**Background**

We make small components on our own lines, with our own tool room, and want to use them for a complete toy. It is an indoor toy quadcopter with four lit guard rings, for children who are learning to fly and to do tricks. They bump into walls, land hard and wear out batteries. The handset and the USB charging lead already exist. We buy electrical parts, and prefer few different made pieces.

**Goals**

- Hover for 5.7 minutes (0.095 h) on one charge.
- Hold height and level hands-off; turn a full flip on command, still at half charge.
- Show by its lights which end is the front, without visible wires.
- Let a parent change a tired battery, and change a propeller without tools.
- Cost us no more than 7 US dollars to make, without handset and charging lead.

**Constraints**

- Volume: 150,000 a year.
- Size: at most 160 mm long and wide, 50 mm high.
- Mass ready to fly: at most 65 g.
- Charging lead: for one 3.7 V lithium cell; its socket takes a polarised two-pin plug of 2.0 mm pitch.
- Handset: 2.4 GHz, with control out to 30 m.
- Flying level into an upright wall must not bring a propeller against it.
- A blocked propeller must lose power within 0.5 s.
- A hand pressing on top with 30 N must not break the craft.
- The battery must stay shut in when a hard landing loads it with about 100 times its weight (9.4 N).
- Toy safety to EN 71-1 and EN IEC 62115. The battery compartment opens only with a tool, and its fastener stays with the cover.

# The design

**What flying and crashing ask for**

I set a budget of 50 g. The count comes to about 57 g: plastics 27, motors with propellers 14, cell 9.4, board, lights and wires 5, small parts 2. I therefore size the rotors for 57 g.

- Hover: 0.0574 kg × 9.81 / 4 = 0.141 N a rotor.
- Flip: I want total thrust of 1.5 times the weight at half charge, so about 0.21 N a rotor.
- Hand: 30 N / 4 = 7.5 N a foot.
- Hard landing: 9.4 N from the cell onto whatever closes its compartment.

**Four rings round one battery**

| Choice | Option | Result |
|---|---|---|
| Drive | Coreless brushed motor, propeller on its shaft | Chosen: no gears, and one transistor a motor |
| | Geared, larger propellers | 63 mm fits the 160 mm limit, but the battery box then reaches 6 mm into each duct |
| | Brushless motors | Three-phase drive for each motor; works against the cost aim |
| Guards | Hollow rings, half in each body moulding | Chosen: guard, structure and lamp in one |
| | Four separate guards | Four more pieces and joints a craft |
| Battery | Loose cell behind a door | Chosen: it is meant to plug straight onto the charging lead and is easily replaced |
| | Fixed cell | Needs a way out for the charging plug, and dismantling to replace it |

The rotors stand on a 79 mm square inside 65 mm rings, so the craft is 79 + 65 = 144 mm wide and long. The propellers are 48 mm across, which puts each tip 8.5 mm inside the ring's outer edge and about 2.6 mm from the duct.

The battery box hangs between the ducts. With square corners it would reach to 24.0 mm from a rotor axis, inside the 26 mm bore. Cutting the corners by 4.6 mm leaves about 0.5 mm clear.

**Thrust against motor and cell**

The motor is a 7 × 20 mm can with a 1 mm shaft, running in its own bronze bushes.

| | Needed | Available |
|---|---|---|
| Hover, 23,400 rpm | 0.65 mN·m | 0.70 rated |
| Full, 30,000 rpm | 1.06 mN·m | 1.06 peak, 1.65 A |

Full thrust is 0.23 N a rotor: 4 × 0.23 / 0.563 = 1.6 times the weight on a full cell. I estimate 1.5 at half charge and 1.4 near empty. The can's reaction is only 1.06 / 3.5 = 0.3 N at its surface, which three crush ribs have to hold; their grip once warm PP has crept is to be tested.

Hover draws about 3.3 A, so 0.095 h takes 0.314 Ah. That leaves 10 % of a 350 mAh cell's rated capacity; what it really gives at 3.3 A has to be measured. At 25C it gives 8.75 A, against 8.2 A with all four motors at their 2 A limit and the lights on.

A blocked motor would draw about 4.6 A. One shunt in the battery line serves all four: the motors' pulses end in turn, and each step in current belongs to one motor. The controller holds each to 2 A and cuts power after 0.1 s at that limit.

**Pods that hold motors and stand on the floor**

Each motor goes up into a housing carried by two 1.3 mm spokes and one 3.2 mm spoke. Together they cover about 108 mm² of the 1,810 mm² propeller disc, or 6 %. The wide spoke carries the motor's leads in a groove on its underside, out of sight from above.

A cup closes the pod from below with two hooks and a screw. It traps a rubber piece that is both foot and motor cushion. Ground load runs through this cushion and the motor into the housing's roof. A ledge 0.3 mm below the motor stops it when a propeller is pushed on.

From below, the motor's leads would show along the whole groove and in the window where they enter the hull. An arm on the cup therefore runs 0.2 mm under both; only a 0.3 mm slit stays open beside the battery box. The windows lie mirrored on either side of the box, so the cup comes in two hands. That costs one more made piece and 0.35 g a craft.

**A seam that must close on four rings at once**

Frame and top shell meet at z = 30.4, the rings' widest line. Two large mouldings never shrink quite alike, so their stepped lips have 0.15 mm of play a side. Two pressed pins a ring pull it into line, and ten screws from below hold the shell.

The LED strips stand about 3 mm behind the outer wall, which is 0.75 mm thick so that light gets through. Blue marks the front, green the rear.

The power button is a tongue of the canopy. Its neck, 4.4 × 0.5 mm, takes about 0.4 N to bend through the 0.55 mm of gap and switch travel, at about 0.4 × 6.5 / 0.18 = 14 MPa. With the 2.5 N switch that makes about 3 N. A 0.6 mm dish guides the fingertip.

**A door opened for every charge**

The door's nose lies on a sill 2.3 mm deep, and one M2 screw holds the rear. Of the 9.4 N, the screw takes 9.4 × 22.7 / 47.9 = 4.5 N and the nose 4.9 N. The screw runs in a brass insert, since threads cut in PP would wear with every charge. Its thread is wider than the door's hole, so it stays with the door.

The door's vents lie on one side only. On the other, the cell's red and black leads would show through them. Motor and light leads still show through the vents that are left, at their plugs 22 mm further up, because the floor has windows there.

**Materials and processes**

At 150,000 a year moulds pay for themselves, and merging floor, spokes, housings and battery box into one frame serves the cost aim. Walls have about 1° of draft, less on deep ribs and the box. Faces where mould halves shut on each other lean 3°.

| Piece | Material | Process and what it asks |
|---|---|---|
| Frame | PP | Injection moulding; one slide, for the door's window |
| Top shell | PP | Injection moulding; all bosses point down |
| Battery door | PP | Injection moulding; feed stub inside, clear of the fitted edge |
| Motor cups, 2 + 2 | PP | Injection moulding; tapered slots and hooks |
| Foot, 4 | TPE | Injection moulding; tapered bore and notch |
| Propellers, 2 + 2 | PP | Injection moulding; blades about 0.9 mm thick so that they fill |
| Control board | FR4 | Etched, with surface-mount parts |
| Barometer foam, cell pad | Foam | Die cut |

Bought: motors, LED strips, cell, connectors, switch, barometer, sixteen 1.4 × 5 tapping screws, door screw and insert.

**Sensing and wiring**

An inertial sensor levels the craft and a barometer holds its height; open-cell foam keeps the rotors' draught off it. Motor and light leads plug into the board. The cell's socket hangs on a 75 mm flying lead, so both connector halves come out of the box and are parted by their bodies.

**Building and servicing**

1. Press in the insert, push up the motors, pass their plugs through the windows into the hull, fit feet and cups.
2. Lay the LED strips, screw down the board, plug in the leads.
3. Press on the top shell and drive its screws.
4. Stow connector and cell, hook in the door's nose, drive its screw.
5. Press on the propellers by hand of rotation.

Charging opens only the door. Reaching a motor takes one screw and two hooks; replacing it also means pulling off its propeller and the top shell, since its leads plug in inside.

**Check against the brief**

| Target | Verdict |
|---|---|
| 5.7 min hover | To be tested; at the estimated 3.3 A it takes 90 % of a new cell, and an aged cell will fall short |
| Height and level hold | To be tested |
| Flip at half charge | To be tested; thrust ratio about 1.5 |
| Front shown, no visible wires | Front shown by colour, brightness to be tested; wires missed: none shows from above, the cups' arms cover the motor leads from below, and the door's vents lie away from the cell's leads, but motor and light leads can be seen at their plugs through the vents and the two floor windows above them; those two windows must be closed, which costs about 0.2 g |
| Battery change | Met: one screw, one plug |
| Propeller change without tools | Pressed on; grip to be tested |
| 7 dollars | Not costed; brushed direct drive and the merged frame serve it, but bought parts, moulding and assembly have to be added up, grilles and cut-offs included |
| 150,000 a year | Not shown: moulding suits it, but it means 600,000 feet and 300,000 cups and propellers of each hand; cavities and cycle times have to be worked out, and the moulds' output tested |
| 160 × 160 × 50 mm | Met: 144 × 144 × 44.5 |
| 65 g | About 57 g as modelled, over my own 50 g budget; grilles, cut-offs and the closed floor windows have 7.6 g left to this limit, though hover and flip allow less, and are still to be weighed |
| Charging lead | Cell voltage and 2.0 mm pitch match; whether the lead's socket takes a BT2.0 plug, and with the same polarity, must be asked of the buyer |
| 30 m control | To be tested; 30 mm wire aerial |
| Wall contact | Met: 8.5 mm from tip to ring edge |
| Blocked propeller | Designed for 0.1 s at the limit; at low throttle a blocked motor may stay under 2 A, so the firmware's limit must fall with the throttle; to be tested |
| 30 N hand | To be tested |
| 9.4 N on the door | About 12 MPa in the door at mid-span; to be tested |
| Toy standards | Missed: fingers can reach the blades, and only firmware stops an overloaded motor; tool-only door and captive screw met; the rest to be tested |

Weak spots, of which I accept only the second and the last:

- The rings guard sideways only; fingers can reach the blades from above and below. Each duct needs a grille on both sides that keeps a child's finger off the blades, the upper one removable by hand for a propeller change; what they cost in mass and thrust has to be tested against the flip and the 5.7 minutes of hover. At 65 g hover would take 0.314 × (65 / 57.4)^1.5 = 0.38 Ah, more than the cell holds, and the thrust ratio at half charge would be 1.5 × 57.4 / 65 = 1.3. So the plastics must lose what the grilles add, or stronger motors and a larger cell go in.
- Flips weaken near an empty cell.
- Motor protection depends on firmware, with no separate stop circuit. Each motor's line needs an overcurrent cut-off that works without it, set just above 2 A, since a blocked motor draws less than 4.6 A on a weak cell or at part throttle, and opening within 0.5 s; its voltage drop has to be worked out, and its opening at low throttle tested.
- Cell current has only 0.55 A in hand at the motors' limit.

The model that follows still has open ducts, no motor cut-offs and open floor windows above the vents. The first two hold up its release, since a child could be cut or burnt. The windows hold up only the frame's mould.

design.py (build123d, millimetres) builds the pieces and their assembly, and ends with product, the parts list, where each made piece names the folder of its shop programs. Its other words: bodies: what moves as one, the first standing still; joins: how the copies of a body hold; joints: a tree, each at 0 in the pose drawn; followers: pushed along until they touch; cables: drawn only; order: each copy with the way it comes from, and how far; show: about six seconds of the product at work; limbs: a latch, tab or flap that bends as part of its piece; yearly: how many are made in a year; spec: the ratings, loads, sizes and flows of such a product; turn: leaves its place by turning; lead: screwed in along its way; drives: what moves each axis; balances: it walks, flies, swims or balances. Part 1 of 2:

FILE: design.py
"""Toy quadcopter with four lit guard rings. Nose toward -y; the floor is z = 0."""
import math
from bisect import bisect
from functools import cache

from build123d import *

# Layout
ROTOR_PITCH = 79
ARM = ROTOR_PITCH / 2
CORNERS = [(-1, -1), (1, -1), (1, 1), (-1, 1)]  # front left, front right, rear right, rear left
ROTORS = ["front left rotor", "front right rotor", "rear right rotor", "rear left rotor"]
BLADE_ANGLES = [-2, 99, 130, 17]
WALL = 0.75
DRAFT = 1
SLOPE = math.tan(math.radians(DRAFT))
SHUT_DRAFT = 3  # where one half of a mould shuts on the other, so windows, slots and hooks taper by it
SHUT_SLOPE = math.tan(math.radians(SHUT_DRAFT))

# Rings and deck: a half-round bead, split at its widest line between top shell and frame
SEAM = 30.4
BEAD = 4.6
DECK_TOP, BELLY = SEAM + BEAD, SEAM - BEAD
FLOOR_TOP = BELLY + WALL
BEAD_SINK = 0.1  # the bead's centre lies this far beyond the seam, for draft
RING_R = 32.5
SHELL_BORE_R, FRAME_BORE_R = 26.5, 26
BORE_EDGE_R = 0.9
WAIST, WAIST_R = 21.8, 5.3

# Stepped lips close both walls of each ring; two pressed pins a ring draw it into line, and keep its seam shut between the screws
LIP_H, LIP_T, LIP_PLAY = 0.8, 0.5, 0.15  # the play, on each side, takes up the two mouldings' unlike shrinkage from ring to ring
OUTER_LIP_R, OUTER_LIP_ARC, INNER_LIP_R = 31.85, (58, 174), 26.6  # the radii are the frame's
RING_PIN_ANGLES, RING_PIN_R, RING_PIN_TOP = (110, -110), 29.5, 33
RING_PIN_D, RING_PIN_GRIP, RING_SOCKET_D = 1.4, 0.08, 2.7
SPRUE_D, SHELL_SPRUE, FRAME_SPRUE = 2.3, (0, 26.5), (0, -30.5)  # the stubs on which the two mouldings are fed

# Canopy: half ellipses on the seam. (y, half width) and (y, height above the seam)
NOSE, HULL_END = -48.3, 50.5
CANOPY_PLAN = [(-46.5, 4.4), (-42.5, 7.5), (-36, 10.9), (-28, 13.9), (-18, 16.4), (-7, 17.9), (5, 18.5), (17, 18), (28, 16.2), (39, 12.8), (46, 9), (49.3, 4.8)]
CANOPY_SIDE = [(-46.5, 3.7), (-42.5, 6.2), (-36, 8.6), (-28, 10.7), (-18, 12.6), (-7, 13.6), (5, 13.5), (17, 12.3), (28, 10.3), (39, 7.3), (46, 4.3), (49.3, 2.1)]
CANOPY_SECTIONS = 26
COCKPIT_ENDS = (-40, 26.6)
COCKPIT_PLAN = [(-36.5, 2.5), (-29, 4.6), (-19, 6.2), (-8, 7.2), (3, 7.7), (13, 7.5), (20.5, 6.3), (24.8, 3.7)]
COCKPIT_RISE = 0.35
TAIL_NOTCH = [(3, 39.5), (6, 46.2), (13, 42), (13, 54)]  # half of what is cut away behind the two points
TAIL_DRAFT = 3
BLEND_R, BLEND_END = 0.6, 43  # where the canopy runs into deck and rings, as far as the notch

# Power button: a tongue of the canopy inside a keyhole slot
BUTTON_Y, BUTTON_TOP, BUTTON_LEAN = -18.7, 43.2, 8
DISH_R, DISH_DEPTH = 8, 0.6  # hollowed for a fingertip, so that a landing on its back can't press it
TONGUE_R, TONGUE_NECK, TONGUE_ROOT_Y, TONGUE_SLOT = 3.9, 4.4, -25.2, 1
BUTTON_POST_D, NECK_T, NECK_L = 1.8, 0.5, 3.5  # the neck is thinned from inside, so that it bends

# Screws: one size for all that stays shut, pan head tapping screw 1.4 x 5
SCREW_D, SCREW_L, SCREW_HEAD_D, SCREW_HEAD_H = 1.4, 5, 2.7, 1.15
PILOT_D, CLEAR_D, COUNTERBORE_D = 1.1, 1.6, 3.1
PILOT_DEPTH = SCREW_L + 0.6  # from the face under the head
BOSS_D, SOCKET_BOSS_D = 3, 4.6
SHELL_SCREW_SEAT = 27.8
SPIGOT_Z = SEAM - 0.8
RING_SCREW_R = 29.9
RING_SCREWS = [(sx * (ARM + RING_SCREW_R / math.sqrt(2)), sy * (ARM + RING_SCREW_R / math.sqrt(2))) for sx, sy in CORNERS]
ROOT_SCREWS = [(sx * 28, sy * 11.2) for sx, sy in CORNERS]
END_SCREWS = [(0, -37), (0, 34)]
SHELL_SCREWS = RING_SCREWS + ROOT_SCREWS + END_SCREWS

# Motor: coreless 7 x 20, shaft 1.0
MOTOR_D, MOTOR_L, MOTOR_TOP = 7, 20, 29.4
MOTOR_BOTTOM = MOTOR_TOP - MOTOR_L
SHAFT_D, SHAFT_OUT = 1, 6
CAN_T, END_CAP_L, MOTOR_TUBE_D, MOTOR_TUBE_L, BUSH_D, BUSH_L = 0.3, 2.5, 2.3, 15.3, 1.9, 1.5
MAGNET_D, MAGNET_L, WINDING_D, WINDING_T, WINDING_L = 5.2, 13.5, 6.2, 0.35, 15.6

# Motor housing. Each pod has its own x axis toward the middle of the craft
POD_BASE, POD_TOP = 17.5, 30.2
POD_BASE_R, POD_TOP_R, POD_EDGE_R, POD_ROOM_R = 5.3, 4.95, 1, 4.4
POD_HOLE_D = 4.2  # wider than the propeller's stem
MOTOR_SEAT_D, MOTOR_SEAT_Z = MOTOR_D + 0.2, 25.6
CRUSH_D, CRUSH_SPAN = MOTOR_D - 0.2, 14  # three crush ribs grip the 7 mm can
WINDOW_W, WINDOW_R, WINDOW_CORNER = 1.75, 3.3, 0.45  # at the sill
LOOP_ANGLES, LOOP_SPAN, LOOP_R, LOOP_OUT_R, LOOP_TOP = (60, -60), 52, 6.65, 7.35, 19.2
RIB_ANGLES = (*LOOP_ANGLES, 180)
GUSSET_W, GUSSET_TOP = 0.9, 21.5
LUG_X, LUG_D, LUG_TOP = -7.5, 4.4, 22.4

# Spokes: (radius, underside, top) at the pod and at the ring
THIN_ANGLES = (120, -120)
THIN_SPOKE, THIN_W = [(4.8, 17.7, 21.6), (26.5, 25.9, 29.7)], 1.3
WIDE_SPOKE, WIDE_W, WIDE_GABLE = [(4.7, 17.7, 24.6), (26.5, 25.9, 30.3)], 3.2, 1.2
GROOVE_W, GROOVE_ROOF, GROOVE_END = 1.8, 1.4, 27.5  # for the motor's leads
NIB_RADII, NIB_GAP, NIB_H = (9.5, 15.5, 21.5), 0.52, 2  # pairs of nibs in the groove pinch the two leads, one above the other
LEAD_WINDOW = [(19.5, 13.6), (23.2, 13.6), (23.2, 17.6), (20.3, 20.8), (19.5, 20)]  # passes the motor's plug

# Motor cup and foot
CUP_BOTTOM, CUP_TOP_R, CUP_BOTTOM_R, CUP_EDGE_R, CUP_WALL = 2.7, 5.2, 4.8, 1.1, 0.8
CUP_FLOOR = CUP_BOTTOM + 0.9
CUP_SLOT_W, CUP_SLOT_R, CUP_SLOT_TOP = 1.6, 3.95, 8.2  # at the slot's upper end
DUCT_R, DUCT_W, DUCT_BOTTOM = 7, 3.4, 5.2
EAR_Z = 16
HOOK_R, HOOK_T, HOOK_SPAN, HOOK_ROOT, BARB, BARB_H = 6.55, 0.7, 34, 15, 0.45, 1.3
CATCH_Z = LOOP_TOP + 0.2
FOOT_D, FOOT_EDGE_R, CUSHION_D, CUSHION_BORE = 4, 1.2, 7.9, 5.2
CUSHION_SQUEEZE = 0.6  # holds the motor up against the housing's roof
CUP_RIB_ANGLES, CUP_RIB_T = (75, -75, 180), 1  # uneven, so that the foot goes in one way only, its notch at the duct
LEDGE_R, LEDGE_Z = 2.6, MOTOR_BOTTOM - 0.3  # stops the motor while a propeller is pressed on
COVER_R, COVER_T, COVER_GAP = (5.6, 26.3), (1.6, 0.8), 0.2  # the cup's arm under the wide spoke, at the cup and at the ring
WINDOW_COVER = [(19.8, 13.1), (23.8, 13.1), (23.8, 18.2), (22.3, 19.9), (19.8, 22.4)]  # the arm's end under the lead window, clear of the box and its ribs

# Propeller. Blade rows: (radius, chord seen from above, rise from trailing to leading edge, thickness)
# The blade and its edges are as thick as PP needs to fill them
PROP_R, PROP_Z = 24, 34.7
HUB_BOTTOM, HUB_TOP, HUB_STEM_D, HUB_HEAD_D = 30.7, 37.6, 3.7, 4.8
HUB_HOLE_D, HUB_HOLE_DEPTH = 1, 1.1
PROP_BORE, PROP_GRIP_D = SHAFT_D + 0.04, SHAFT_D - 0.1  # three flats in the bore are crushed by the 1.0 shaft
CAMBER = 0.3  # a share of the blade's thickness
BLADE = [(1, 3.6, 1.7, 1.1), (3, 5.2, 2.4, 1.05), (5.5, 6.3, 2.5, 1), (8, 7.1, 2.5, 0.95), (11, 7.9, 2.4, 0.9), (14, 8.4, 2.2, 0.9),
         (17, 8.4, 2, 0.9), (19.5, 7.6, 1.7, 0.9), (21.5, 6.2, 1.3, 0.9), (23, 4.1, 0.8, 0.85), (23.7, 2.4, 0.45, 0.8), (PROP_R, 1, 0.2, 0.75)]

# Battery box, door and cell
BOX_BOTTOM, BOX_HALF, BOX_CORNER = 9.7, (18.9, 27.2), 4.6
BOX_TOP, BOX_RIM, BOX_DRAFT = BELLY + 0.6, 0.7, 0.6
BOX_RIB_Y, BOX_RIB_OUT = (12, 16.4), 0.45
LATCH_W, LATCH_Z, LATCH_H = 11, 12.3, 3
SILL_DEPTH, SILL_T, DOOR_GAP = 2.3, 1, 0.2  # the door's nose lies on the whole depth of the sill
SILL_Y, NOSE_Z = SILL_DEPTH - BOX_HALF[1], LATCH_Z + 0.05
CELL, CELL_Y = (20, 37, 7), -2.2  # lithium-polymer pouch 702035 with its protection board
CELL_Z = BOX_BOTTOM + WALL
CRADLE_X, CRADLE_PLAY, HORN_L, RIB_T = 6, 0.5, 1.1, 0.7
CELL_PAD, PAD_SQUEEZE = (16, 30), 0.3
CELL_PLAY = 0.3  # the door's ribs stand nearer to the cell than the cradle's horns, so that they take it in a crash
DOOR_RIB_X, DOOR_RIB_Y, DOOR_RIB_TOP = CELL[0] / 2 + CELL_PLAY + WALL / 2, 21, CELL_Z + 3
CELL_STOP_Y, CELL_STOP_LEAD = CELL_Y + CELL[1] / 2 + CELL_PLAY, (0.4, 0.8)  # the rib behind the cell, and its lead-in
DOOR_SPRUE_D, DOOR_SPRUE = 1.6, (-6, 23.5)  # the stub on which the door is fed, behind its rib: clear of the box's rim and of the cell
FLOOR_WINDOWS = [(x - 4.6, x + 4.6, y0, y1) for x in (-12.2, 0, 12.2) for y0, y1 in ((-16.3, CELL_Y - 1.3), (CELL_Y + 1.3, 16.3))]  # save weight, and pass the cell's socket

# The door comes off for every charge: a captive M2 x 8 screw in a brass insert. Its neck slides in the door's hole, which its thread passes only when turned
DOOR_SCREW, DOOR_SEAT, DOOR_SEAT_T = (0, 23), BOX_BOTTOM + 1.7, 1
DOOR_SCREW_D, DOOR_PITCH, DOOR_SCREW_L, DOOR_THREAD_L, DOOR_NECK_D, DOOR_HEAD_D, DOOR_HEAD_H = 2, 0.4, 8, 3, 1.4, 4, 1.6
INSERT_D, INSERT_L, INSERT_BOSS_D = 3, 4, 5.6
INSERT_Z = DOOR_SEAT + DOOR_SEAT_T + DOOR_THREAD_L + 0.2  # the undone thread has room in the door's collar
INSERT_FLOOR = INSERT_Z + INSERT_L + 1

# Control board and what stands on it
BOARD_HALF, BOARD_CORNER, BOARD_T, BOARD_Z = (14, 22.3), 2, 0.8, 29.4
BOARD_TOP = BOARD_Z + BOARD_T
BOARD_SCREWS = [(-10, -19), (10, 19)]
BOARD_PINS, BOARD_PIN_D, BOARD_PIN_TOP = [(10, -19), (-10, 19)], 1.6, BOARD_TOP + 0.8
BOARD_PIN_PLAY = (0.4, 0.15)  # one pin takes up the frame's shrinkage, the other locates
LEAD_PITCH, LEAD_PIN_D, LEAD_PIN_X = 1.25, 0.5, 9.6  # Molex PicoBlade, right angle
MOTOR_SOCKET_Y, LIGHT_SOCKET_Y = 13.4, 2.8
PIGTAIL_X, PIGTAIL_Y, PIGTAIL_HOLE_D, PIGTAIL_SLOT = 1.5, 19, 1.1, 1.4  # the flying lead is soldered through the board, and wedged in two slots of the floor
CELL_PITCH, CELL_SOCKET, CELL_SOCKET_DEPTH, CELL_PLUG_OUT, PLUG_GRIP = 2, (6, 4, 8), 4.8, 5, 0.02  # BT2.0, in line
CELL_SOCKET_AT = (15.6, -13, CELL_Z + CELL_SOCKET[0] / 2)  # stowed loose beside the cell; both halves come out of the box with it
SWITCH_BODY, SWITCH_H, SWITCH_TRAVEL, SWITCH_KNOB_D = (4.5, 4.5, 3), 5, 0.25, 2.5
POST_GAP = 0.3  # outlasts the mouldings' tolerances, so that the post never holds the switch down
BAROMETER, BAROMETER_SIZE = (0, 12.5), (2.5, 2, 0.95)
BAROMETER_PAD, FOAM_T, FOAM_CORNER = (4, 6), 3, 0.8
AERIAL = (-6.6, -17.4)

# LED strips, 3 wide: each is woven between ribs on the frame's ring wall and posts outside it, and ribs of the shell keep it down
STRIP_R, STRIP_T, STRIP_H, STRIP_SPAN = 27.7, 0.2, 3, 348
LED_ANGLES, LED_Z, STRIP_PAD_ANGLE = (40, 96, 152), 28.7, 13
STRIP_POST_ANGLES, STRIP_KEEPER_ANGLES = (34, 72, 140, 168), (56, 156)
WIRE_D, CELL_WIRE_D = 0.6, 1.5  # 28 and 22 AWG

UP = (Align.CENTER, Align.CENTER, Align.MIN)
DOWN = (Align.CENTER, Align.CENTER, Align.MAX)
PODS = [Location((sx * ARM, sy * ARM, 0), math.degrees(math.atan2(-sy, -sx))) for sx, sy in CORNERS]
SEAM_PLANE = Plane.XY.offset(SEAM)


# ---------------------------------------------------------------- small helpers
def turned(points, arc=360, middle=0):
    """A profile of (radius, z) revolved about z, through an arc centred on the angle middle."""
    with BuildPart() as part:
        with BuildSketch(Plane.XZ):
            Polygon(*points, align=None)
        revolve(axis=Axis.Z, revolution_arc=arc)
    return part.part.rotate(Axis.Z, middle - arc / 2 * (arc < 360))


def post(d, z0, z1, at=(0, 0), draft=DRAFT):
    """A boss or core pin: d at its free end z1, wider toward its root z0."""
    root = d / 2 + abs(z1 - z0) * math.tan(math.radians(draft))
    return turned([(0, z0), (root, z0), (d / 2, z1), (0, z1)]).translate((*at, 0))


def prism(points, z0, z1, draft=DRAFT, grow=0):
    """A polygon, grown by grow, drawn from z0 to z1; it narrows by the draft on the way."""
    def outline(z, by):
        edges = [(Vector(b) - Vector(a)).normalized() for a, b in zip(points, points[1:] + points[:1])]
        way = math.copysign(1, sum(a.cross(b).Z for a, b in zip(edges, edges[1:] + edges[:1])))
        out = [Vector(e.Y, -e.X) * way for e in edges]
        return Wire.make_polygon([Vector(*p, z) + (m + n) * (by / (1 + m.dot(n))) for p, m, n in zip(points, out[-1:] + out, out)])
    return Solid.make_loft([outline(z0, grow), outline(z1, grow - abs(z1 - z0) * math.tan(math.radians(draft)))], ruled=True)


def oblong(x0, x1, y0, y1):
    return [(x0, y0), (x1, y0), (x1, y1), (x0, y1)]


def rib(x0, x1, y0, y1, root, tip, draft=DRAFT):
    """A block with these sizes at its tip, wider toward its root."""
    return prism(oblong(x0, x1, y0, y1), tip, root, -draft)


def sector(r0, r1, arc):
    """The corners of a ring's sector that is centred on +x."""
    return [(r * math.cos(math.radians(a)), r * math.sin(math.radians(a))) for r, a in ((r0, -arc / 2), (r1, -arc / 2), (r1, 0), (r1, arc / 2), (r0, arc / 2))]


def chamfered(half, corner):
    x, y = half
    return [(x, corner - y), (x, y - corner), (x - corner, y), (corner - x, y), (-x, y - corner), (-x, corner - y), (corner - x, -y), (x - corner, -y)]


def around(shape, angles):
    return [shape.rotate(Axis.Z, angle) for angle in angles]


def both_ways(angles):
    return [side * angle for angle in angles for side in (1, -1)]


def fin(profile, thick):
    """A rib in the plane y = 0 from its profile of (x, z); thick at its first point's height, drafted from there."""
    half = lambda z: thick / 2 - abs(z - profile[0][1]) * SLOPE
    flanks = [Wire.make_polygon([(x, side * half(z), z) for x, z in profile]) for side in (1, -1)]
    return Solid.make_loft(flanks, ruled=True)


def at_pods(*shapes):
    return [pod * shape for pod in PODS for shape in shapes]


def fair_curve(ends, points, inset):
    """Close points (y, size) on a spline that starts and ends square to y, moved inward by inset."""
    curve = Edge.make_spline([Vector(p) for p in [(ends[0], 0), *points, (ends[1], 0)]], [Vector(0, 1), Vector(0, -1)], scale=False)
    steps = [k / 300 for k in range(301)]
    return [curve.position_at(t) + curve.tangent_at(t).cross(Vector(0, 0, 1)) * inset for t in steps]


def size_at(curve, y):
    k = bisect([p.X for p in curve], y)
    a, b = curve[k - 1], curve[k]
    return a.Y + (b.Y - a.Y) * (y - a.X) / (b.X - a.X)


# ---------------------------------------------------------------- the skin; inset moves it inward
@cache
def hull(inset):
    """The canopy: a loft through elliptical arches that reach a little below the seam."""
    plan, side = (fair_curve((NOSE, HULL_END), rows, inset) for rows in (CANOPY_PLAN, CANOPY_SIDE))
    middle, half, arches = (NOSE + HULL_END) / 2, (HULL_END - NOSE) / 2 - inset, []
    for k in range(CANOPY_SECTIONS):
        y = middle - half * math.cos(math.radians(2 + 176 * k / (CANOPY_SECTIONS - 1)))
        width, height = size_at(plan, y), size_at(side, y)
        arch = Edge.make_ellipse(max(width, 1.05 * height), height, Plane((0, y, SEAM), (1, 0, 0), (0, -1, 0)), -25, 205)
        arches.append(Wire([arch, Edge.make_line(arch @ 1, arch @ 0)]))
    return Solid.make_loft(arches)


def tail_notch(inset):
    points = TAIL_NOTCH + [(-x, y) for x, y in reversed(TAIL_NOTCH)]
    below = 8
    return prism(points, SEAM - below, SEAM + 12, -TAIL_DRAFT, inset - below * math.tan(math.radians(TAIL_DRAFT)))


def cockpit(inset):
    """The raised panel along the crown."""
    def outline(z, by):
        half = fair_curve(COCKPIT_ENDS, COCKPIT_PLAN, by)[::10]
        points = [Vector(p.Y, p.X, z) for p in half] + [Vector(-p.Y, p.X, z) for p in half[-2:0:-1]]
        return Wire([Edge.make_spline(points, periodic=True, parameters=list(range(len(points) + 1)))])
    panel = Solid.make_loft([outline(DECK_TOP, inset - 0.35), outline(DECK_TOP + 11, inset + 0.15)], ruled=True)
    return hull(inset - COCKPIT_RISE) & panel


@cache
def deck(inset):
    """The four ring discs and the web between them, with the bead's upper quarter round the edge."""
    gap, ring, waist = ARM - RING_R + inset, RING_R - inset, WAIST - inset
    notch_r = WAIST_R + inset
    reach = ARM - WAIST - WAIST_R
    flank_r = (reach**2 + gap**2 - notch_r**2) / (2 * (gap - notch_r))
    flank = math.asin(reach / (flank_r - notch_r))
    blend = (ARM - flank_r * math.sin(flank), gap - flank_r * (1 - math.cos(flank)))
    with BuildPart() as part:
        with BuildSketch(Plane.XY.offset(SEAM - 2)):
            with BuildLine():
                for sx, sy in CORNERS:
                    ThreePointArc((sx * gap, sy * ARM), (sx * (ARM + ring), sy * ARM), (sx * ARM, sy * gap))
                    TangentArc((sx * ARM, sy * gap), (sx * blend[0], sy * blend[1]), tangent=(-sx, 0))
                for s in (-1, 1):
                    ThreePointArc((s * blend[0], blend[1]), (s * waist, 0), (s * blend[0], -blend[1]))
                    ThreePointArc((gap, s * ARM), (0, s * (ARM - gap)), (-gap, s * ARM))
            make_face()
        extrude(amount=2 + BEAD - inset, dir=(0, 0, 1))
        fillet(part.faces().sort_by(Axis.Z)[-1].edges(), BEAD + BEAD_SINK - inset)
    return part.part


def shell_bore(inset):
    """The air duct through one ring of the top shell; its mouth is rounded."""
    low, high = SEAM - 5, DECK_TOP - BORE_EDGE_R + 0.05
    r = lambda z: SHELL_BORE_R + inset + (z - SEAM) * SLOPE
    if inset:
        return turned([(0, low), (r(low), low), (r(DECK_TOP + 2), DECK_TOP + 2), (0, DECK_TOP + 2)])
    lip = (r(high) + BORE_EDGE_R, high + BORE_EDGE_R)
    with BuildPart() as part:
        with BuildSketch(Plane.XZ):
            with BuildLine():
                Polyline(lip, (0, lip[1]), (0, low), (r(low), low), (r(high), high))
                TangentArc((r(high), high), lip, tangent=(SLOPE, 1))
            make_face()
        revolve(axis=Axis.Z)
    return part.part


@cache
def fuselage(inset):
    """Canopy and deck, blended from nose to tail."""
    with BuildPart() as part:
        add(hull(inset))
        add(tail_notch(inset), mode=Mode.SUBTRACT)
        add(deck(inset))
        fillet([edge for edge in part.edges(Select.NEW) if edge.center().Z > SEAM and edge.center().Y < BLEND_END], BLEND_R)
    return part.part


@cache
def upper_skin(inset):
    """Canopy, deck and rings from the seam up; an inset one reaches below the seam."""
    with BuildPart() as part:
        add(fuselage(inset))
        add(cockpit(inset))
        add(at_pods(shell_bore(inset)), mode=Mode.SUBTRACT)
        if not inset:
            split(bisect_by=SEAM_PLANE)
    return part.part


@cache
def lower_skin(inset):
    """The same forms mirrored below the seam, with a flat belly; an inset one reaches above the seam."""
    top = SEAM + 3
    lean = SLOPE if not inset else -SLOPE
    r = lambda z: FRAME_BORE_R + 1.25 * inset + (z - BELLY) * lean
    with BuildPart() as part:
        add(fuselage(inset))
        split(bisect_by=Plane.XY.offset(DECK_TOP - inset), keep=Keep.BOTTOM)
        if not inset:
            split(bisect_by=SEAM_PLANE)
        mirror(about=SEAM_PLANE, mode=Mode.REPLACE)
        add(at_pods(turned([(0, BELLY - 1), (r(BELLY - 1), BELLY - 1), (r(top), top), (0, top)])), mode=Mode.SUBTRACT)
    return part.part


# ---------------------------------------------------------------- top shell
def button_slot():
    """The keyhole slot that frees the button's tongue."""
    mid_x = (TONGUE_NECK + TONGUE_SLOT) / 2
    with BuildPart() as part:
        with BuildSketch(Plane.XY.offset(BUTTON_TOP - 5)):
            with Locations((0, BUTTON_Y)):
                Circle(TONGUE_R + TONGUE_SLOT)
            with Locations((0, TONGUE_ROOT_Y + TONGUE_SLOT / 2)):
                Rectangle(TONGUE_NECK + 2 * TONGUE_SLOT, BUTTON_Y - TONGUE_ROOT_Y, align=(Align.CENTER, Align.MIN))
            with Locations((0, BUTTON_Y)):
                Circle(TONGUE_R, mode=Mode.SUBTRACT)
                Rectangle(TONGUE_NECK, BUTTON_Y - TONGUE_ROOT_Y, align=(Align.CENTER, Align.MAX), mode=Mode.SUBTRACT)
            with Locations([(s * mid_x, TONGUE_ROOT_Y + TONGUE_SLOT / 2) for s in (-1, 1)]):
                Circle(TONGUE_SLOT / 2)
        extrude(amount=7)
    return part.part


def button_dish(inset):
    """The ball that hollows the button, on the canopy's normal."""
    with BuildPart() as part:
        with Locations(Location((0, BUTTON_Y, BUTTON_TOP), (BUTTON_LEAN, 0, 0)) * Pos(0, 0, DISH_R - DISH_DEPTH)):
            Sphere(DISH_R + inset, rotation=(0, -90, 0))
    return part.part


def shell_pilots():
    return [post(PILOT_D, SPIGOT_Z - 1, SHELL_SCREW_SEAT + PILOT_DEPTH, at, 0) for at in SHELL_SCREWS]


def outer_lips(profile, spare=0):
    """A profile turned along one ring's outer wall, on both sides of its screw."""
    start, end = OUTER_LIP_ARC
    return [turned(profile, end - start + spare, middle) for middle in both_ways([(start + end) / 2])]


def ring_sockets():
    """The holes that grip one ring's pins, with their lead-in."""
    r = (RING_PIN_D - RING_PIN_GRIP) / 2
    hole = turned([(0, SEAM - 1), (r + 0.2, SEAM - 1), (r + 0.2, SEAM), (r, SEAM + 0.3), (r, RING_PIN_TOP + 0.8), (0, RING_PIN_TOP + 0.8)])
    return around(hole.translate((RING_PIN_R, 0, 0)), RING_PIN_ANGLES)


def make_top_shell():
    post_end, neck, t = BOARD_TOP + SWITCH_H + POST_GAP, (TONGUE_NECK + TONGUE_SLOT) / 2, RIB_T / 2
    wall, tip = SHELL_BORE_R + WALL, SEAM - LIP_H
    with BuildPart() as room:
        add(upper_skin(WALL))
        add(hull(NECK_T - COCKPIT_RISE) & prism(oblong(-neck, neck, TONGUE_ROOT_Y, TONGUE_ROOT_Y + NECK_L), DECK_TOP, BUTTON_TOP, 0))
        add(button_dish(WALL), mode=Mode.SUBTRACT)
        # bosses, sockets, sprue stub and button post hang into the room
        add([post(BOSS_D, BUTTON_TOP, SPIGOT_Z - 2, at, 0.6) for at in ROOT_SCREWS + END_SCREWS], mode=Mode.SUBTRACT)
        add(at_pods(rib(-RING_R - 1, 1 - SHELL_BORE_R, -BOSS_D / 2 - 0.1, BOSS_D / 2 + 0.1, DECK_TOP, SPIGOT_Z - 2)), mode=Mode.SUBTRACT)
        socket = post(RING_SOCKET_D - 0.1, DECK_TOP, SPIGOT_Z - 2, (RING_PIN_R, 0), 0.6) + rib(SHELL_BORE_R, RING_R, -t, t, DECK_TOP, SPIGOT_Z - 2, 0.6)
        add(at_pods(*around(socket, RING_PIN_ANGLES)), mode=Mode.SUBTRACT)
        add(post(SPRUE_D, BUTTON_TOP, SPIGOT_Z - 2, SHELL_SPRUE, 0.6), mode=Mode.SUBTRACT)
        add(post(BUTTON_POST_D, BUTTON_TOP, post_end, (0, BUTTON_Y)), mode=Mode.SUBTRACT)
    with BuildPart() as shell:
        add(upper_skin(0))
        add(button_dish(0), mode=Mode.SUBTRACT)
        add(room.part, mode=Mode.SUBTRACT)
        add(button_slot(), mode=Mode.SUBTRACT)
        # spigots enter the frame's bosses
        add([post(BOSS_D - 0.1, SEAM, SPIGOT_Z, at, 2) for at in SHELL_SCREWS])
        add(post(SPRUE_D - 0.1, SEAM, SPIGOT_Z, SHELL_SPRUE, 2))
        # each duct's wall goes on down behind the frame's; the outer wall is rebated for the frame's lip
        lip, rebate = INNER_LIP_R + LIP_PLAY, OUTER_LIP_R + LIP_PLAY
        add(at_pods(turned([(lip, SEAM), (wall, SEAM), (wall - 0.02, tip), (lip + 0.04, tip)])))
        add(at_pods(*outer_lips([(rebate - 0.8, SEAM - 1), (rebate, SEAM - 1), (rebate, SEAM), (rebate - 0.07, SEAM + LIP_H + 0.1), (rebate - 0.75, SEAM + LIP_H + 0.1)], 1)), mode=Mode.SUBTRACT)
        keeper = rib(wall - 0.25, STRIP_R + 0.8, -t, t, DECK_TOP - WALL / 2, FLOOR_TOP + STRIP_H + 0.2, 0.6)
        add(at_pods(*around(keeper, both_ways(STRIP_KEEPER_ANGLES))))
        add(shell_pilots() + at_pods(*ring_sockets()), mode=Mode.SUBTRACT)
    return shell.part


# ---------------------------------------------------------------- frame
def spoke(rows, width, gable):
    """A deep blade from pod to ring, drafted, with a rounded ridge."""
    sections = []
    for r, low, top in rows:
        ridge = 0.45 if gable else width / 2 - 0.12
        shoulder = top - (gable or ridge)
        at = lambda y, z: Vector(r, y, z)
        side = width / 2 - 0.12
        crest = top - 0.17 if gable else shoulder
        corners = [at(ridge, crest), at(side, shoulder), at(width / 2, low), at(-width / 2, low), at(-side, shoulder), at(-ridge, crest)]
        lines = [Edge.make_line(a, b) for a, b in zip(corners, corners[1:]) if (a - b).length > 0.01]
        sections.append(Wire([*lines, Edge.make_three_point_arc(corners[-1], at(0, top), corners[0])]))
    return Solid.make_loft(sections, ruled=True)


def pod_room():
    """The motor's seat with its lead-in and crush ribs, the wider room under it and the hole for the shaft."""
    seat, crush = MOTOR_SEAT_D / 2, CRUSH_D / 2
    with BuildPart() as room:
        add(turned([(0, POD_BASE - 1), (POD_ROOM_R + 0.02, POD_BASE - 1), (POD_ROOM_R - 0.18, MOTOR_SEAT_Z - 1.6), (seat + 0.05, MOTOR_SEAT_Z - 0.3),
                    (seat, MOTOR_TOP), (POD_HOLE_D / 2, MOTOR_TOP), (POD_HOLE_D / 2, POD_TOP + 1), (0, POD_TOP + 1)]))
        crush_rib = turned([(seat + 0.1, MOTOR_SEAT_Z - 0.2), (seat + 0.1, MOTOR_TOP + 0.2), (crush, MOTOR_TOP + 0.2), (crush, MOTOR_SEAT_Z + 0.8)], CRUSH_SPAN)
        add(around(crush_rib, RIB_ANGLES), mode=Mode.SUBTRACT)
    return room.part


def pod_windows():
    with BuildPart() as window:
        add(rib(WINDOW_R, POD_BASE_R + 2, -WINDOW_W / 2, WINDOW_W / 2, POD_TOP + 2, MOTOR_SEAT_Z, SHUT_DRAFT))
        fillet(window.edges(), WINDOW_CORNER)
    return around(window.part, (0, *THIN_ANGLES))


def groove_roof(r):
    (r0, _, top0), (r1, _, top1) = WIDE_SPOKE
    return top0 + (top1 - top0) * (r - r0) / (r1 - r0) - GROOVE_ROOF


def lead_groove():
    """The groove under the wide spoke, from the motor's room through the ring wall, less the nibs that hold the leads in it."""
    sections = []
    for r in (POD_ROOM_R - 0.8, GROOVE_END):
        roof, depth = groove_roof(r), 7.5
        narrow = GROOVE_W / 2 - 0.3
        wide = narrow + depth * SHUT_SLOPE
        lean = depth * SHUT_SLOPE * (r == GROOVE_END)
        sections.append(Wire.make_polygon([(r, -wide, roof - depth), (r, wide, roof - depth), (r - lean, narrow, roof), (r - lean, -narrow, roof)]))
    with BuildPart() as groove:
        add(Solid.make_loft(sections, ruled=True))
        for r in NIB_RADII:
            roof, gap = groove_roof(r), NIB_GAP / 2
            nib = fin([(gap - 0.02, roof + 0.5), (GROOVE_W, roof + 0.5), (GROOVE_W, roof - NIB_H - 2), (gap + 0.02, roof - NIB_H)], RIB_T + 0.1)
            add([side.translate((r, 0, 0)) for side in around(nib, (90, -90))], mode=Mode.SUBTRACT)
    return groove.part


def lug_pilot():
    return post(PILOT_D, POD_BASE - 1, EAR_Z + PILOT_DEPTH, (LUG_X, 0), 0)


@cache
def pod():
    """One motor housing with its screw lug, two catch loops and three spokes."""
    with BuildPart() as part:
        add(turned([(0, POD_BASE), (POD_BASE_R, POD_BASE), (POD_TOP_R, POD_TOP), (0, POD_TOP)]))
        fillet(part.edges().sort_by(Axis.Z)[-1], POD_EDGE_R)
        with BuildPart():
            add(post(LUG_D - 0.2, POD_BASE, LUG_TOP, (LUG_X, 0)))
            fillet(edges().sort_by(Axis.Z)[-1], 0.6)
            add(rib(LUG_X, -POD_ROOM_R, -1.5, 1.5, POD_BASE, LUG_TOP - 0.7))
        gusset = prism(oblong(POD_ROOM_R, LOOP_OUT_R + 0.1, -GUSSET_W / 2, GUSSET_W / 2), POD_BASE, GUSSET_TOP)
        gusset = gusset.split(Plane((LOOP_OUT_R, 0, LOOP_TOP + 0.8), z_dir=(1, 0, 1)), Keep.BOTTOM)
        for angle in LOOP_ANGLES:
            add(turned([(LOOP_R, POD_BASE), (LOOP_OUT_R, POD_BASE), (LOOP_OUT_R, LOOP_TOP), (LOOP_R, LOOP_TOP)], LOOP_SPAN, angle))
            add(around(gusset, (angle - LOOP_SPAN / 2, angle + LOOP_SPAN / 2)))
        add(around(spoke(THIN_SPOKE, THIN_W, 0), THIN_ANGLES))
        add(spoke(WIDE_SPOKE, WIDE_W, WIDE_GABLE))
        add([pod_room(), lug_pilot()], mode=Mode.SUBTRACT)
        add(pod_windows(), mode=Mode.SUBTRACT)
    return part.part


def ring_fittings():
    """What stands in one ring's channel: the outer lip, two pins on their ribs, and the ribs and posts that the LED strip is woven between."""
    root, top, outside = FLOOR_TOP - 0.3, FLOOR_TOP + STRIP_H - 0.3, STRIP_R + STRIP_T
    r, inner = RING_PIN_D / 2, OUTER_LIP_R - LIP_T
    lips = outer_lips([(inner - 0.05, SEAM - 2), (OUTER_LIP_R, SEAM - 2), (OUTER_LIP_R, SEAM), (OUTER_LIP_R - 0.04, SEAM + LIP_H - 0.25),
                       (OUTER_LIP_R - 0.18, SEAM + LIP_H), (inner, SEAM + LIP_H)])
    pin = turned([(0, root + 0.3), (r + 0.1, root + 0.3), (r + 0.05, SEAM), (r, SEAM), (r, RING_PIN_TOP - 0.5), (r - 0.3, RING_PIN_TOP), (0, RING_PIN_TOP)])
    pin_rib = fin([(outside, root), (RING_PIN_R, root + 0.2), (OUTER_LIP_R - 0.2, SEAM - 2.2), (OUTER_LIP_R - 0.2, SEAM), (outside + 0.5, SEAM), (outside + 0.03, top)], RIB_T + 0.1)
    back = fin([(INNER_LIP_R, root), (STRIP_R, root), (STRIP_R - 0.03, top - 0.7), (STRIP_R - 0.45, top), (INNER_LIP_R, top)], RIB_T + 0.1)
    strip_post = fin([(outside, root), (outside + 1.1, root), (outside + 1, top + 0.5), (outside + 0.45, top + 0.5), (outside + 0.03, top - 0.3)], RIB_T + 0.2)
    return [*lips, *around(pin.translate((RING_PIN_R, 0, 0)) + pin_rib, RING_PIN_ANGLES),
            *around(back, both_ways((STRIP_PAD_ANGLE, *LED_ANGLES))), *around(strip_post, both_ways(STRIP_POST_ANGLES))]


def duct_rebate():
    """Takes the shell's lip."""
    outer = SHELL_BORE_R + WALL + 0.15
    return turned([(INNER_LIP_R - 0.05, SEAM + 1), (outer + 0.05, SEAM + 1), (outer, SEAM - LIP_H), (INNER_LIP_R + 0.04, SEAM - LIP_H)])


def latch_window(reach=2):
    """The window in the box's front wall that takes the door's nose."""
    y = -BOX_HALF[1]
    return Solid.make_loft([Wire.make_polygon([(x, at, z) for x, z in oblong(-LATCH_W / 2 - more, LATCH_W / 2 + more, LATCH_Z - more, LATCH_Z + LATCH_H + more)])
                            for at, more in ((y + 1.2, 0), (y - 0.5, 0), (y - reach, reach * SLOPE))], ruled=True)


def sill_shaft():
    """The room above the sill, open through the floor."""
    x, y, top = LATCH_W / 2 + 0.2, BOX_RIM - BOX_HALF[1], FLOOR_TOP + 1
    return Solid.make_loft([Wire.make_polygon([(*at, z) for at in oblong(-x - more, x + more, y - more, SILL_Y + 0.1 + 5 * more)])
                            for z, more in ((LATCH_Z, 0), (top, (top - LATCH_Z) * math.tan(math.radians(BOX_DRAFT))))], ruled=True)


def cradle():
    """Ribs that hang from the floor, with horns that place the cell until the door is shut. The long ones tie the front wall and its sill to the floor."""
    roof, front = CELL_Z + CELL[2] + FOAM_T * (1 - PAD_SQUEEZE), BOX_RIM / 2 - BOX_HALF[1]
    half_x, half_y, t = CELL[0] / 2 + CRADLE_PLAY + 0.15, CELL[1] / 2 + CRADLE_PLAY + 0.15, RIB_T / 2
    with BuildPart() as part:
        for x in (-CRADLE_X, CRADLE_X):
            add(rib(x - t, x + t, front, CELL_Y + half_y + HORN_L, BELLY, DOOR_RIB_TOP, BOX_DRAFT))
        add(rib(-half_x - HORN_L, half_x + HORN_L, CELL_Y - t, CELL_Y + t, BELLY, DOOR_RIB_TOP, BOX_DRAFT))
        add(rib(0.15 - half_x, half_x - 0.15, CELL_Y - half_y + 0.15, CELL_Y + half_y - 0.15, CELL_Z, roof), mode=Mode.SUBTRACT)
        add(rib(-CRADLE_X - RIB_T + 0.2, CRADLE_X + RIB_T - 0.2, front, SILL_Y, BELLY, LATCH_Z - SILL_T, BOX_DRAFT))
    return part.part


def box_ribs():
    """Two ribs on each side of the box, which run out toward its rim."""
    x = BOX_HALF[0]
    wedge = fin([(x - 0.3, BOX_TOP), (x + 0.15 + BOX_RIB_OUT, BOX_TOP), (x + 0.1, LATCH_Z), (x - 0.3, LATCH_Z)], 1.1)
    return [side.translate((0, y, 0)) for side in around(wedge, (0, 180)) for y in BOX_RIB_Y]


def frame_holes_from_below():
    """Counterbores, pilots, grooves and windows that open downward."""
    holes = [turned([(0, BELLY - 1), (COUNTERBORE_D / 2 + 0.05, BELLY - 1), (COUNTERBORE_D / 2, SHELL_SCREW_SEAT), (CLEAR_D / 2, SHELL_SCREW_SEAT),
                     (CLEAR_D / 2, SPIGOT_Z), (0, SPIGOT_Z)]).translate((*at, 0)) for at in SHELL_SCREWS]
    holes += [prism([(sx * x, sy * y) for x, y in LEAD_WINDOW], BELLY - 0.2, FLOOR_TOP, 0) for sx, sy in CORNERS]
    with BuildPart() as windows:
        with BuildSketch(Plane.XY.offset(BELLY)):
            for x0, x1, y0, y1 in FLOOR_WINDOWS:
                with Locations(((x0 + x1) / 2, (y0 + y1) / 2)):
                    RectangleRounded(x1 - x0, y1 - y0, 1.5)
            with Locations([(side * PIGTAIL_X, PIGTAIL_Y - 2) for side in (-1, 1)]):
                SlotCenterToCenter(4, PIGTAIL_SLOT, rotation=90)
        extrude(amount=WALL)
    r = INSERT_D / 2
    holes.append(turned([(0, INSERT_Z - 1), (r + 0.2, INSERT_Z - 1), (r + 0.2, INSERT_Z), (r, INSERT_Z + 0.3), (r, INSERT_Z + INSERT_L),
                         (r - 0.3, INSERT_Z + INSERT_L), (r - 0.32, INSERT_FLOOR), (0, INSERT_FLOOR)]).translate((*DOOR_SCREW, 0)))
    return holes + windows.solids() + at_pods(lead_groove())


def frame_holes_from_above():
    """Sockets for the shell's spigots, the board's pilots, the core of the door's boss and the shaft over the sill."""
    holes = [post(BOSS_D + 0.2, SEAM + 1, SPIGOT_Z, at, 2) for at in SHELL_SCREWS]
    holes += [post(PILOT_D, BOARD_Z + 1, BOARD_TOP - PILOT_DEPTH, at, 0) for at in BOARD_SCREWS]
    return holes + [post(INSERT_BOSS_D - 2 * WALL - 0.2, FLOOR_TOP + 1, INSERT_FLOOR + WALL, DOOR_SCREW), sill_shaft()]


def make_frame():
    with BuildPart() as room:
        add(lower_skin(WALL))
        # bosses stand in the room
        add([post(SOCKET_BOSS_D, BELLY, SEAM + 4, at, 0.6) for at in ROOT_SCREWS + END_SCREWS], mode=Mode.SUBTRACT)
        add(at_pods(rib(-RING_R - 1, 1 - FRAME_BORE_R, -SOCKET_BOSS_D / 2, SOCKET_BOSS_D / 2, BELLY, SEAM + 4, 0.6)), mode=Mode.SUBTRACT)
        add([post(BOSS_D, BELLY, BOARD_Z, at) for at in BOARD_SCREWS + BOARD_PINS], mode=Mode.SUBTRACT)
    with BuildPart() as frame:
        add(lower_skin(0))
        add(room.part, mode=Mode.SUBTRACT)
        add([post(BOARD_PIN_D - play, BOARD_Z, BOARD_PIN_TOP, at) for at, play in zip(BOARD_PINS, BOARD_PIN_PLAY)])
        add(post(SPRUE_D, FLOOR_TOP, RING_PIN_TOP, FRAME_SPRUE))
        add(at_pods(pod(), *ring_fittings()))
        add(at_pods(duct_rebate()), mode=Mode.SUBTRACT)
        with BuildPart():  # battery box
            add(prism(chamfered(BOX_HALF, BOX_CORNER), BOX_BOTTOM, BOX_TOP, -BOX_DRAFT))
            add(prism(chamfered(BOX_HALF, BOX_CORNER), BOX_BOTTOM, BOX_TOP, BOX_DRAFT, -BOX_RIM), mode=Mode.SUBTRACT)
            add([cradle(), *box_ribs()])
            add(latch_window(), mode=Mode.SUBTRACT)
            add(post(INSERT_BOSS_D, BELLY, INSERT_Z, DOOR_SCREW, 0.6))
            add(rib(-1.5, 1.5, DOOR_SCREW[1] + 1, BOX_HALF[1] - 0.5, BELLY, INSERT_Z + 0.5, 0.6))
            add([post(BOSS_D, BELLY, BOARD_TOP - PILOT_DEPTH - WALL, at) for at in BOARD_SCREWS])
        add(frame_holes_from_below(), mode=Mode.SUBTRACT)
        add(frame_holes_from_above(), mode=Mode.SUBTRACT)
    return frame.part


# ---------------------------------------------------------------- motor cup, foot, door
def cup_room():
    """The cup's inside with the duct for the leads."""
    top = POD_BASE + 4
    r = lambda z: CUP_BOTTOM_R + (CUP_TOP_R - CUP_BOTTOM_R) * (z - CUP_BOTTOM) / (POD_BASE - CUP_BOTTOM) - CUP_WALL
    with BuildPart() as part:
        add(turned([(0, CUP_FLOOR), (r(CUP_FLOOR), CUP_FLOOR), (r(top), top), (0, top)]))
        add(rib(0, DUCT_R - WALL - 0.2, WALL - DUCT_W / 2, DUCT_W / 2 - WALL, top, DUCT_BOTTOM + WALL))
    return part.part


def cup_slots():
    return around(rib(CUP_SLOT_R, CUP_TOP_R + 1, -CUP_SLOT_W / 2, CUP_SLOT_W / 2, CUP_BOTTOM - 1, CUP_SLOT_TOP, SHUT_DRAFT), THIN_ANGLES)


def at_hooks(profile):
    """A profile of (radius, z) turned through each hook's span. It is widest at the cup's rim, and its flanks lean in above and below."""
    plan = sector(POD_ROOM_R - 2, HOOK_R + 4, HOOK_SPAN)
    with BuildPart() as part:
        add([prism(plan, POD_BASE, POD_BASE + way * 5, SHUT_DRAFT) for way in (1, -1)])
        add(turned(profile, 2 * HOOK_SPAN), mode=Mode.INTERSECT)
    return around(part.part, LOOP_ANGLES)


def hook_reliefs():
    """The wall is left out behind each hook, so that the hook bends over its whole length."""
    return at_hooks(oblong(POD_ROOM_R - 1, CUP_TOP_R + 0.2, HOOK_ROOT, POD_BASE + 1))


def cup_arm():
    """Runs under the wide spoke and the lead window, so that the motor's leads don't show from below."""
    (r0, low0, _), (r1, low1, _) = WIDE_SPOKE
    sections, half = [], WIDE_W / 2
    for r, thick in zip(COVER_R, COVER_T):
        top, under = low0 + (low1 - low0) * (r - r0) / (r1 - r0) - COVER_GAP, half - thick * SLOPE
        sections.append(Wire.make_polygon([(r, -half, top), (r, half, top), (r, under, top - thick), (r, -under, top - thick)]))
    plan = [((ROTOR_PITCH - x - y) / math.sqrt(2), (x - y) / math.sqrt(2)) for x, y in WINDOW_COVER]  # in the rear right pod's own coordinates
    return [Solid.make_loft(sections, ruled=True), prism(plan, BELLY - COVER_GAP, BELLY - COVER_GAP - COVER_T[1])]

def make_motor_cup_a():
    """For the front left and rear right pods."""
    with BuildPart() as cup:
        add(turned([(0, CUP_BOTTOM), (CUP_BOTTOM_R, CUP_BOTTOM), (CUP_TOP_R, POD_BASE), (0, POD_BASE)]))
        fillet(cup.edges().sort_by(Axis.Z)[0], CUP_EDGE_R)
        add(rib(0, DUCT_R - 0.2, -DUCT_W / 2, DUCT_W / 2, POD_BASE, DUCT_BOTTOM))
        add(cup_arm())
        with BuildSketch(Plane.XY.offset(EAR_Z)):  # ear for the screw
            with Locations((LUG_X / 2, 0)):
                SlotCenterToCenter(-LUG_X, LUG_D - 0.2)
            with Locations((LUG_X, 0)):
                Circle(CLEAR_D / 2, mode=Mode.SUBTRACT)
        extrude(amount=POD_BASE - EAR_Z)
        inner, foot = HOOK_R - HOOK_T, POD_ROOM_R  # hooks that spring in behind the housing's loops
        add(at_hooks([(foot, HOOK_ROOT - 1.6), (HOOK_R - 0.1, HOOK_ROOT - 0.5), (HOOK_R, CATCH_Z), (HOOK_R + BARB, CATCH_Z), (HOOK_R + BARB, CATCH_Z + 0.3),
                      (HOOK_R - 0.15, CATCH_Z + BARB_H), (inner, CATCH_Z + BARB_H), (inner - 0.15, HOOK_ROOT), (foot, HOOK_ROOT)]))
        add([cup_room(), *hook_reliefs()], mode=Mode.SUBTRACT)
        # three ribs lead the motor's lower end in and steady it, each with a ledge under it
        wall, guide = CUP_BOTTOM_R - 0.35, MOTOR_D / 2 + 0.12
        add(around(fin([(LEDGE_R - 0.1, CUP_FLOOR), (wall, CUP_FLOOR), (wall, MOTOR_BOTTOM + 3.6), (guide, MOTOR_BOTTOM + 1.6), (guide - 0.05, LEDGE_Z), (LEDGE_R, LEDGE_Z)],
                       CUP_RIB_T + 0.2), CUP_RIB_ANGLES))
        add(cup_slots(), mode=Mode.SUBTRACT)
        with Locations((0, 0, CUP_FLOOR)):
            Cylinder(FOOT_D / 2 + 0.05, 1, align=DOWN, mode=Mode.SUBTRACT)
    return cup.part


def make_motor_cup_b():
    """For the other two pods, whose lead windows lie mirrored."""
    with BuildPart() as cup:
        add(make_motor_cup_a())
        mirror(about=Plane.XZ, mode=Mode.REPLACE)
    return cup.part


def cushion_hollows():
    top = MOTOR_BOTTOM + CUSHION_SQUEEZE
    notch, mouth = rib(0, CUSHION_D / 2 + 1, -1, 1, top, DUCT_BOTTOM + WALL, SHUT_DRAFT), rib(1.5, CUSHION_D / 2 + 1, -0.8, 0.8, top, top - 2, 20)
    return [post(CUSHION_BORE, top, CUP_FLOOR + 1.4, draft=SHUT_DRAFT), post(1.6, CUP_FLOOR + 1.4, 1.4), notch, mouth]


def make_foot():
    """The foot and the motor's cushion in one; the leads leave through the flared notch in its side."""
    top = MOTOR_BOTTOM + CUSHION_SQUEEZE
    with BuildPart() as foot:
        Cylinder(FOOT_D / 2, CUP_FLOOR, align=UP)
        fillet(foot.edges().sort_by(Axis.Z)[0], FOOT_EDGE_R)
        add(turned([(0, CUP_FLOOR), (CUSHION_D / 2 - 0.1, CUP_FLOOR), (CUSHION_D / 2, top), (0, top)]))
        # hollow, with slots for the cup's ribs
        add(cushion_hollows(), mode=Mode.SUBTRACT)
        slot = CUP_RIB_T / 2 + 0.2
        add(around(rib(LEDGE_R - 0.25, CUSHION_D, -slot, slot, top, CUP_FLOOR - 1, 0), CUP_RIB_ANGLES), mode=Mode.SUBTRACT)
    return foot.part


def make_door():
    """Lies inside the box's rim; its nose lies on the sill and fills the front wall's window, and the captive screw holds the rear."""
    top, face, upright = BOX_BOTTOM + WALL, -BOX_HALF[1], SILL_Y + DOOR_GAP
    half, nose_top, t = LATCH_W / 2 - DOOR_GAP, LATCH_Z + LATCH_H - 0.5, WALL / 2
    with BuildPart() as door:
        add(prism(chamfered(BOX_HALF, BOX_CORNER), BOX_BOTTOM, top, DRAFT, -BOX_RIM - DOOR_GAP))
        add(prism(oblong(-half - 0.2, half + 0.2, face, upright + 0.3), BOX_BOTTOM - 1, top + 1, 0), mode=Mode.SUBTRACT)
        with BuildPart():  # the nose on its upright
            with BuildSketch(Plane.YZ):
                Polygon((upright + 0.08, BOX_BOTTOM), (upright + 1.25, BOX_BOTTOM), (upright + 1.15, DOOR_RIB_TOP), (face + 0.9, DOOR_RIB_TOP), (face + 0.75, nose_top),
                        (face + 0.05, nose_top), (face, NOSE_Z), (upright + 0.03, NOSE_Z), align=None)
            extrude(amount=half + 1, both=True)
            add(prism(oblong(-half, half, face - 1, 0), BOX_BOTTOM, nose_top + 1), mode=Mode.INTERSECT)
        with BuildPart():  # a rib round the cell holds its sides, and carries a hard landing to nose and screw
            add(rib(-DOOR_RIB_X - t, DOOR_RIB_X + t, upright + 0.35, DOOR_RIB_Y + t, top, DOOR_RIB_TOP, 0.6))
            add(rib(t - DOOR_RIB_X, DOOR_RIB_X - t, upright + 0.35 + WALL, DOOR_RIB_Y - t, DOOR_RIB_TOP, top, 0.6), mode=Mode.SUBTRACT)
        with BuildSketch(Plane.YZ):  # a cross rib holds the cell's rear end
            y, (lead_w, lead_h) = CELL_STOP_Y, CELL_STOP_LEAD
            Polygon((y, top), (y + WALL + 0.1, top), (y + WALL + 0.05, DOOR_RIB_TOP), (y + lead_w, DOOR_RIB_TOP), (y + 0.03, DOOR_RIB_TOP - lead_h), align=None)
        extrude(amount=DOOR_RIB_X, both=True)
        add(post(DOOR_HEAD_D + 0.3 + 2 * WALL, top, DOOR_SEAT + DOOR_SEAT_T, DOOR_SCREW))  # the screw's seat and its collar
        add(post(DOOR_HEAD_D + 0.2, DOOR_SEAT + DOOR_SEAT_T, INSERT_Z, DOOR_SCREW))
        add(post(DOOR_SPRUE_D, top, INSERT_Z, DOOR_SPRUE))
        add([*door_holes().solids(), collar_bore()], mode=Mode.SUBTRACT)
    return door.part


def collar_bore():
    return post(DOOR_SCREW_D + 0.4, INSERT_Z, DOOR_SEAT + DOOR_SEAT_T, DOOR_SCREW)


def door_holes():
    """The screw's counterbore, the hole that keeps it, and the vents beside the cell."""
    head, neck = DOOR_HEAD_D / 2 + 0.15, DOOR_NECK_D / 2 + 0.1
    with BuildPart() as part:
        add(turned([(0, BOX_BOTTOM), (head + 0.03, BOX_BOTTOM), (head, DOOR_SEAT), (neck, DOOR_SEAT),
                    (neck, DOOR_SEAT + DOOR_SEAT_T), (0, DOOR_SEAT + DOOR_SEAT_T)]).translate((*DOOR_SCREW, 0)))
        with BuildSketch(Plane.XY.offset(BOX_BOTTOM)):
            with Locations([(-14.5, y) for y in (-12, 0, 12)]):  # not under the cell's leads, which would show
                SlotOverall(9, 1.6, rotation=90)
        extrude(amount=WALL)
    return part.part


# ---------------------------------------------------------------- propellers
@cache
def blades():
    """Two cambered blades that lift when they turn anticlockwise."""
    def height(t):
        up = -round(math.cos(t), 6)
        return CAMBER * up**2 + math.copysign(abs(up) ** 0.8, up) / 2
    turns, sections = [2 * math.pi * k / 16 for k in range(16)], []
    for r, chord, rise, thick in BLADE:
        points = [Vector(r, chord / 2 * math.sin(t), PROP_Z + rise / 2 * math.sin(t) + thick * height(t)) for t in turns]
        sections.append(Wire([Edge.make_spline(points, periodic=True, parameters=list(range(17)))]))
    return around(Solid.make_loft(sections), (0, 180))


@cache
def under_blades(reach=6):
    """All that lies under the twisted surface through both blades' chords."""
    rows = [(r, rise / chord) for r, chord, rise, _ in BLADE[:-3]] + [(PROP_R + reach, BLADE[-1][2] / BLADE[-1][1])]
    rows = [(-r, -slope) for r, slope in reversed(rows)] + rows
    return Solid.make_loft([Wire.make_polygon([(r, -reach, PROP_Z - slope * reach), (r, reach, PROP_Z + slope * reach), (r, reach, PROP_Z - 12), (r, -reach, PROP_Z - 12)])
                            for r, slope in rows], ruled=True)


def hub_head():
    low, shoulder = PROP_Z - 2.5, HUB_TOP - 1.9
    with BuildPart() as part:
        with BuildSketch(Plane.XZ):
            with BuildLine():
                Polyline((0.9, HUB_TOP), (0, HUB_TOP), (0, low), (HUB_HEAD_D / 2 + 0.05, low), (HUB_HEAD_D / 2 - 0.02, shoulder))
                TangentArc((HUB_HEAD_D / 2 - 0.02, shoulder), (0.9, HUB_TOP), tangent=(-SLOPE, 1))
            make_face()
        revolve(axis=Axis.Z)
    return part.part.rotate(Axis.Z, 90)


def hub_stem():
    r = HUB_STEM_D / 2
    return turned([(0, HUB_BOTTOM), (r - 0.3, HUB_BOTTOM), (r - 0.05, HUB_BOTTOM + 0.3), (r + 0.05, PROP_Z + 1.5), (0, PROP_Z + 1.5)]).rotate(Axis.Z, 90)


def hub_bore():
    """Blind: its floor stops on the shaft's end, and keeps the hub clear of the housing."""
    with BuildPart() as bore:
        with BuildSketch(Plane.XY.offset(HUB_BOTTOM)):
            Circle(PROP_BORE / 2)
            RegularPolygon(PROP_GRIP_D / 2, 3, major_radius=False, mode=Mode.INTERSECT)
        extrude(amount=MOTOR_TOP + SHAFT_OUT - HUB_BOTTOM)
        add(turned([(0, HUB_BOTTOM), (PROP_BORE / 2 + 0.25, HUB_BOTTOM), (PROP_GRIP_D / 2 - 0.05, HUB_BOTTOM + 0.5), (0, HUB_BOTTOM + 0.5)]))
    return bore.part


def hub_hole():
    return post(HUB_HOLE_D, HUB_TOP, HUB_TOP - HUB_HOLE_DEPTH)


def make_propeller_ccw():
    with BuildPart() as prop:
        add(hub_head())
        add(under_blades(), mode=Mode.SUBTRACT)  # the head ends where it meets the blades' surface
        add(hub_stem())
        add(blades())
        add([hub_bore(), hub_hole()], mode=Mode.SUBTRACT)
    return prop.part


def make_propeller_cw():
    with BuildPart() as prop:
        add(make_propeller_ccw())
        mirror(about=Plane.XZ, mode=Mode.REPLACE)
    return prop.part


# ---------------------------------------------------------------- control board and foam pads
LEAD_SOCKETS = [Location((sx * LEAD_PIN_X, sy * y, BOARD_TOP), 90 - 90 * sx) for y in (MOTOR_SOCKET_Y, LIGHT_SOCKET_Y) for sx, sy in CORNERS]


def make_board():
    with BuildPart() as board:
        with BuildSketch():
            Polygon(*chamfered(BOARD_HALF, BOARD_CORNER), align=None)
            with Locations(BOARD_SCREWS):
                Circle(CLEAR_D / 2, mode=Mode.SUBTRACT)
            with Locations(BOARD_PINS):
                Circle(BOARD_PIN_D / 2, mode=Mode.SUBTRACT)
            with Locations([(at.position.X, at.position.Y + s * LEAD_PITCH / 2) for at in LEAD_SOCKETS for s in (-1, 1)] + [AERIAL]):
                Circle(LEAD_PIN_D / 2, mode=Mode.SUBTRACT)
            with Locations([(s * PIGTAIL_X, PIGTAIL_Y) for s in (-1, 1)]):
                Circle(PIGTAIL_HOLE_D / 2, mode=Mode.SUBTRACT)
        extrude(amount=BOARD_T)
    return board.part


def foam_pad(size):
    with BuildPart() as foam:
        with BuildSketch():
            RectangleRounded(*size, FOAM_CORNER)
        extrude(amount=FOAM_T)
    return foam.part


def make_foam():
    """Open cells keep the rotors' draught off the barometer. It lies over the sensor and is glued to the board at its ends, so the vent stays free."""
    return foam_pad(BAROMETER_PAD)


def make_cell_pad():
    """Stuck on the cell: it keeps the pouch still, off the ribs' edges, and lets it swell."""
    return foam_pad(CELL_PAD)


# ---------------------------------------------------------------- bought parts
def sleeve(bore, d, z0, z1):
    return turned([(bore / 2, z0), (d / 2, z0), (d / 2, z1), (bore / 2, z1)])
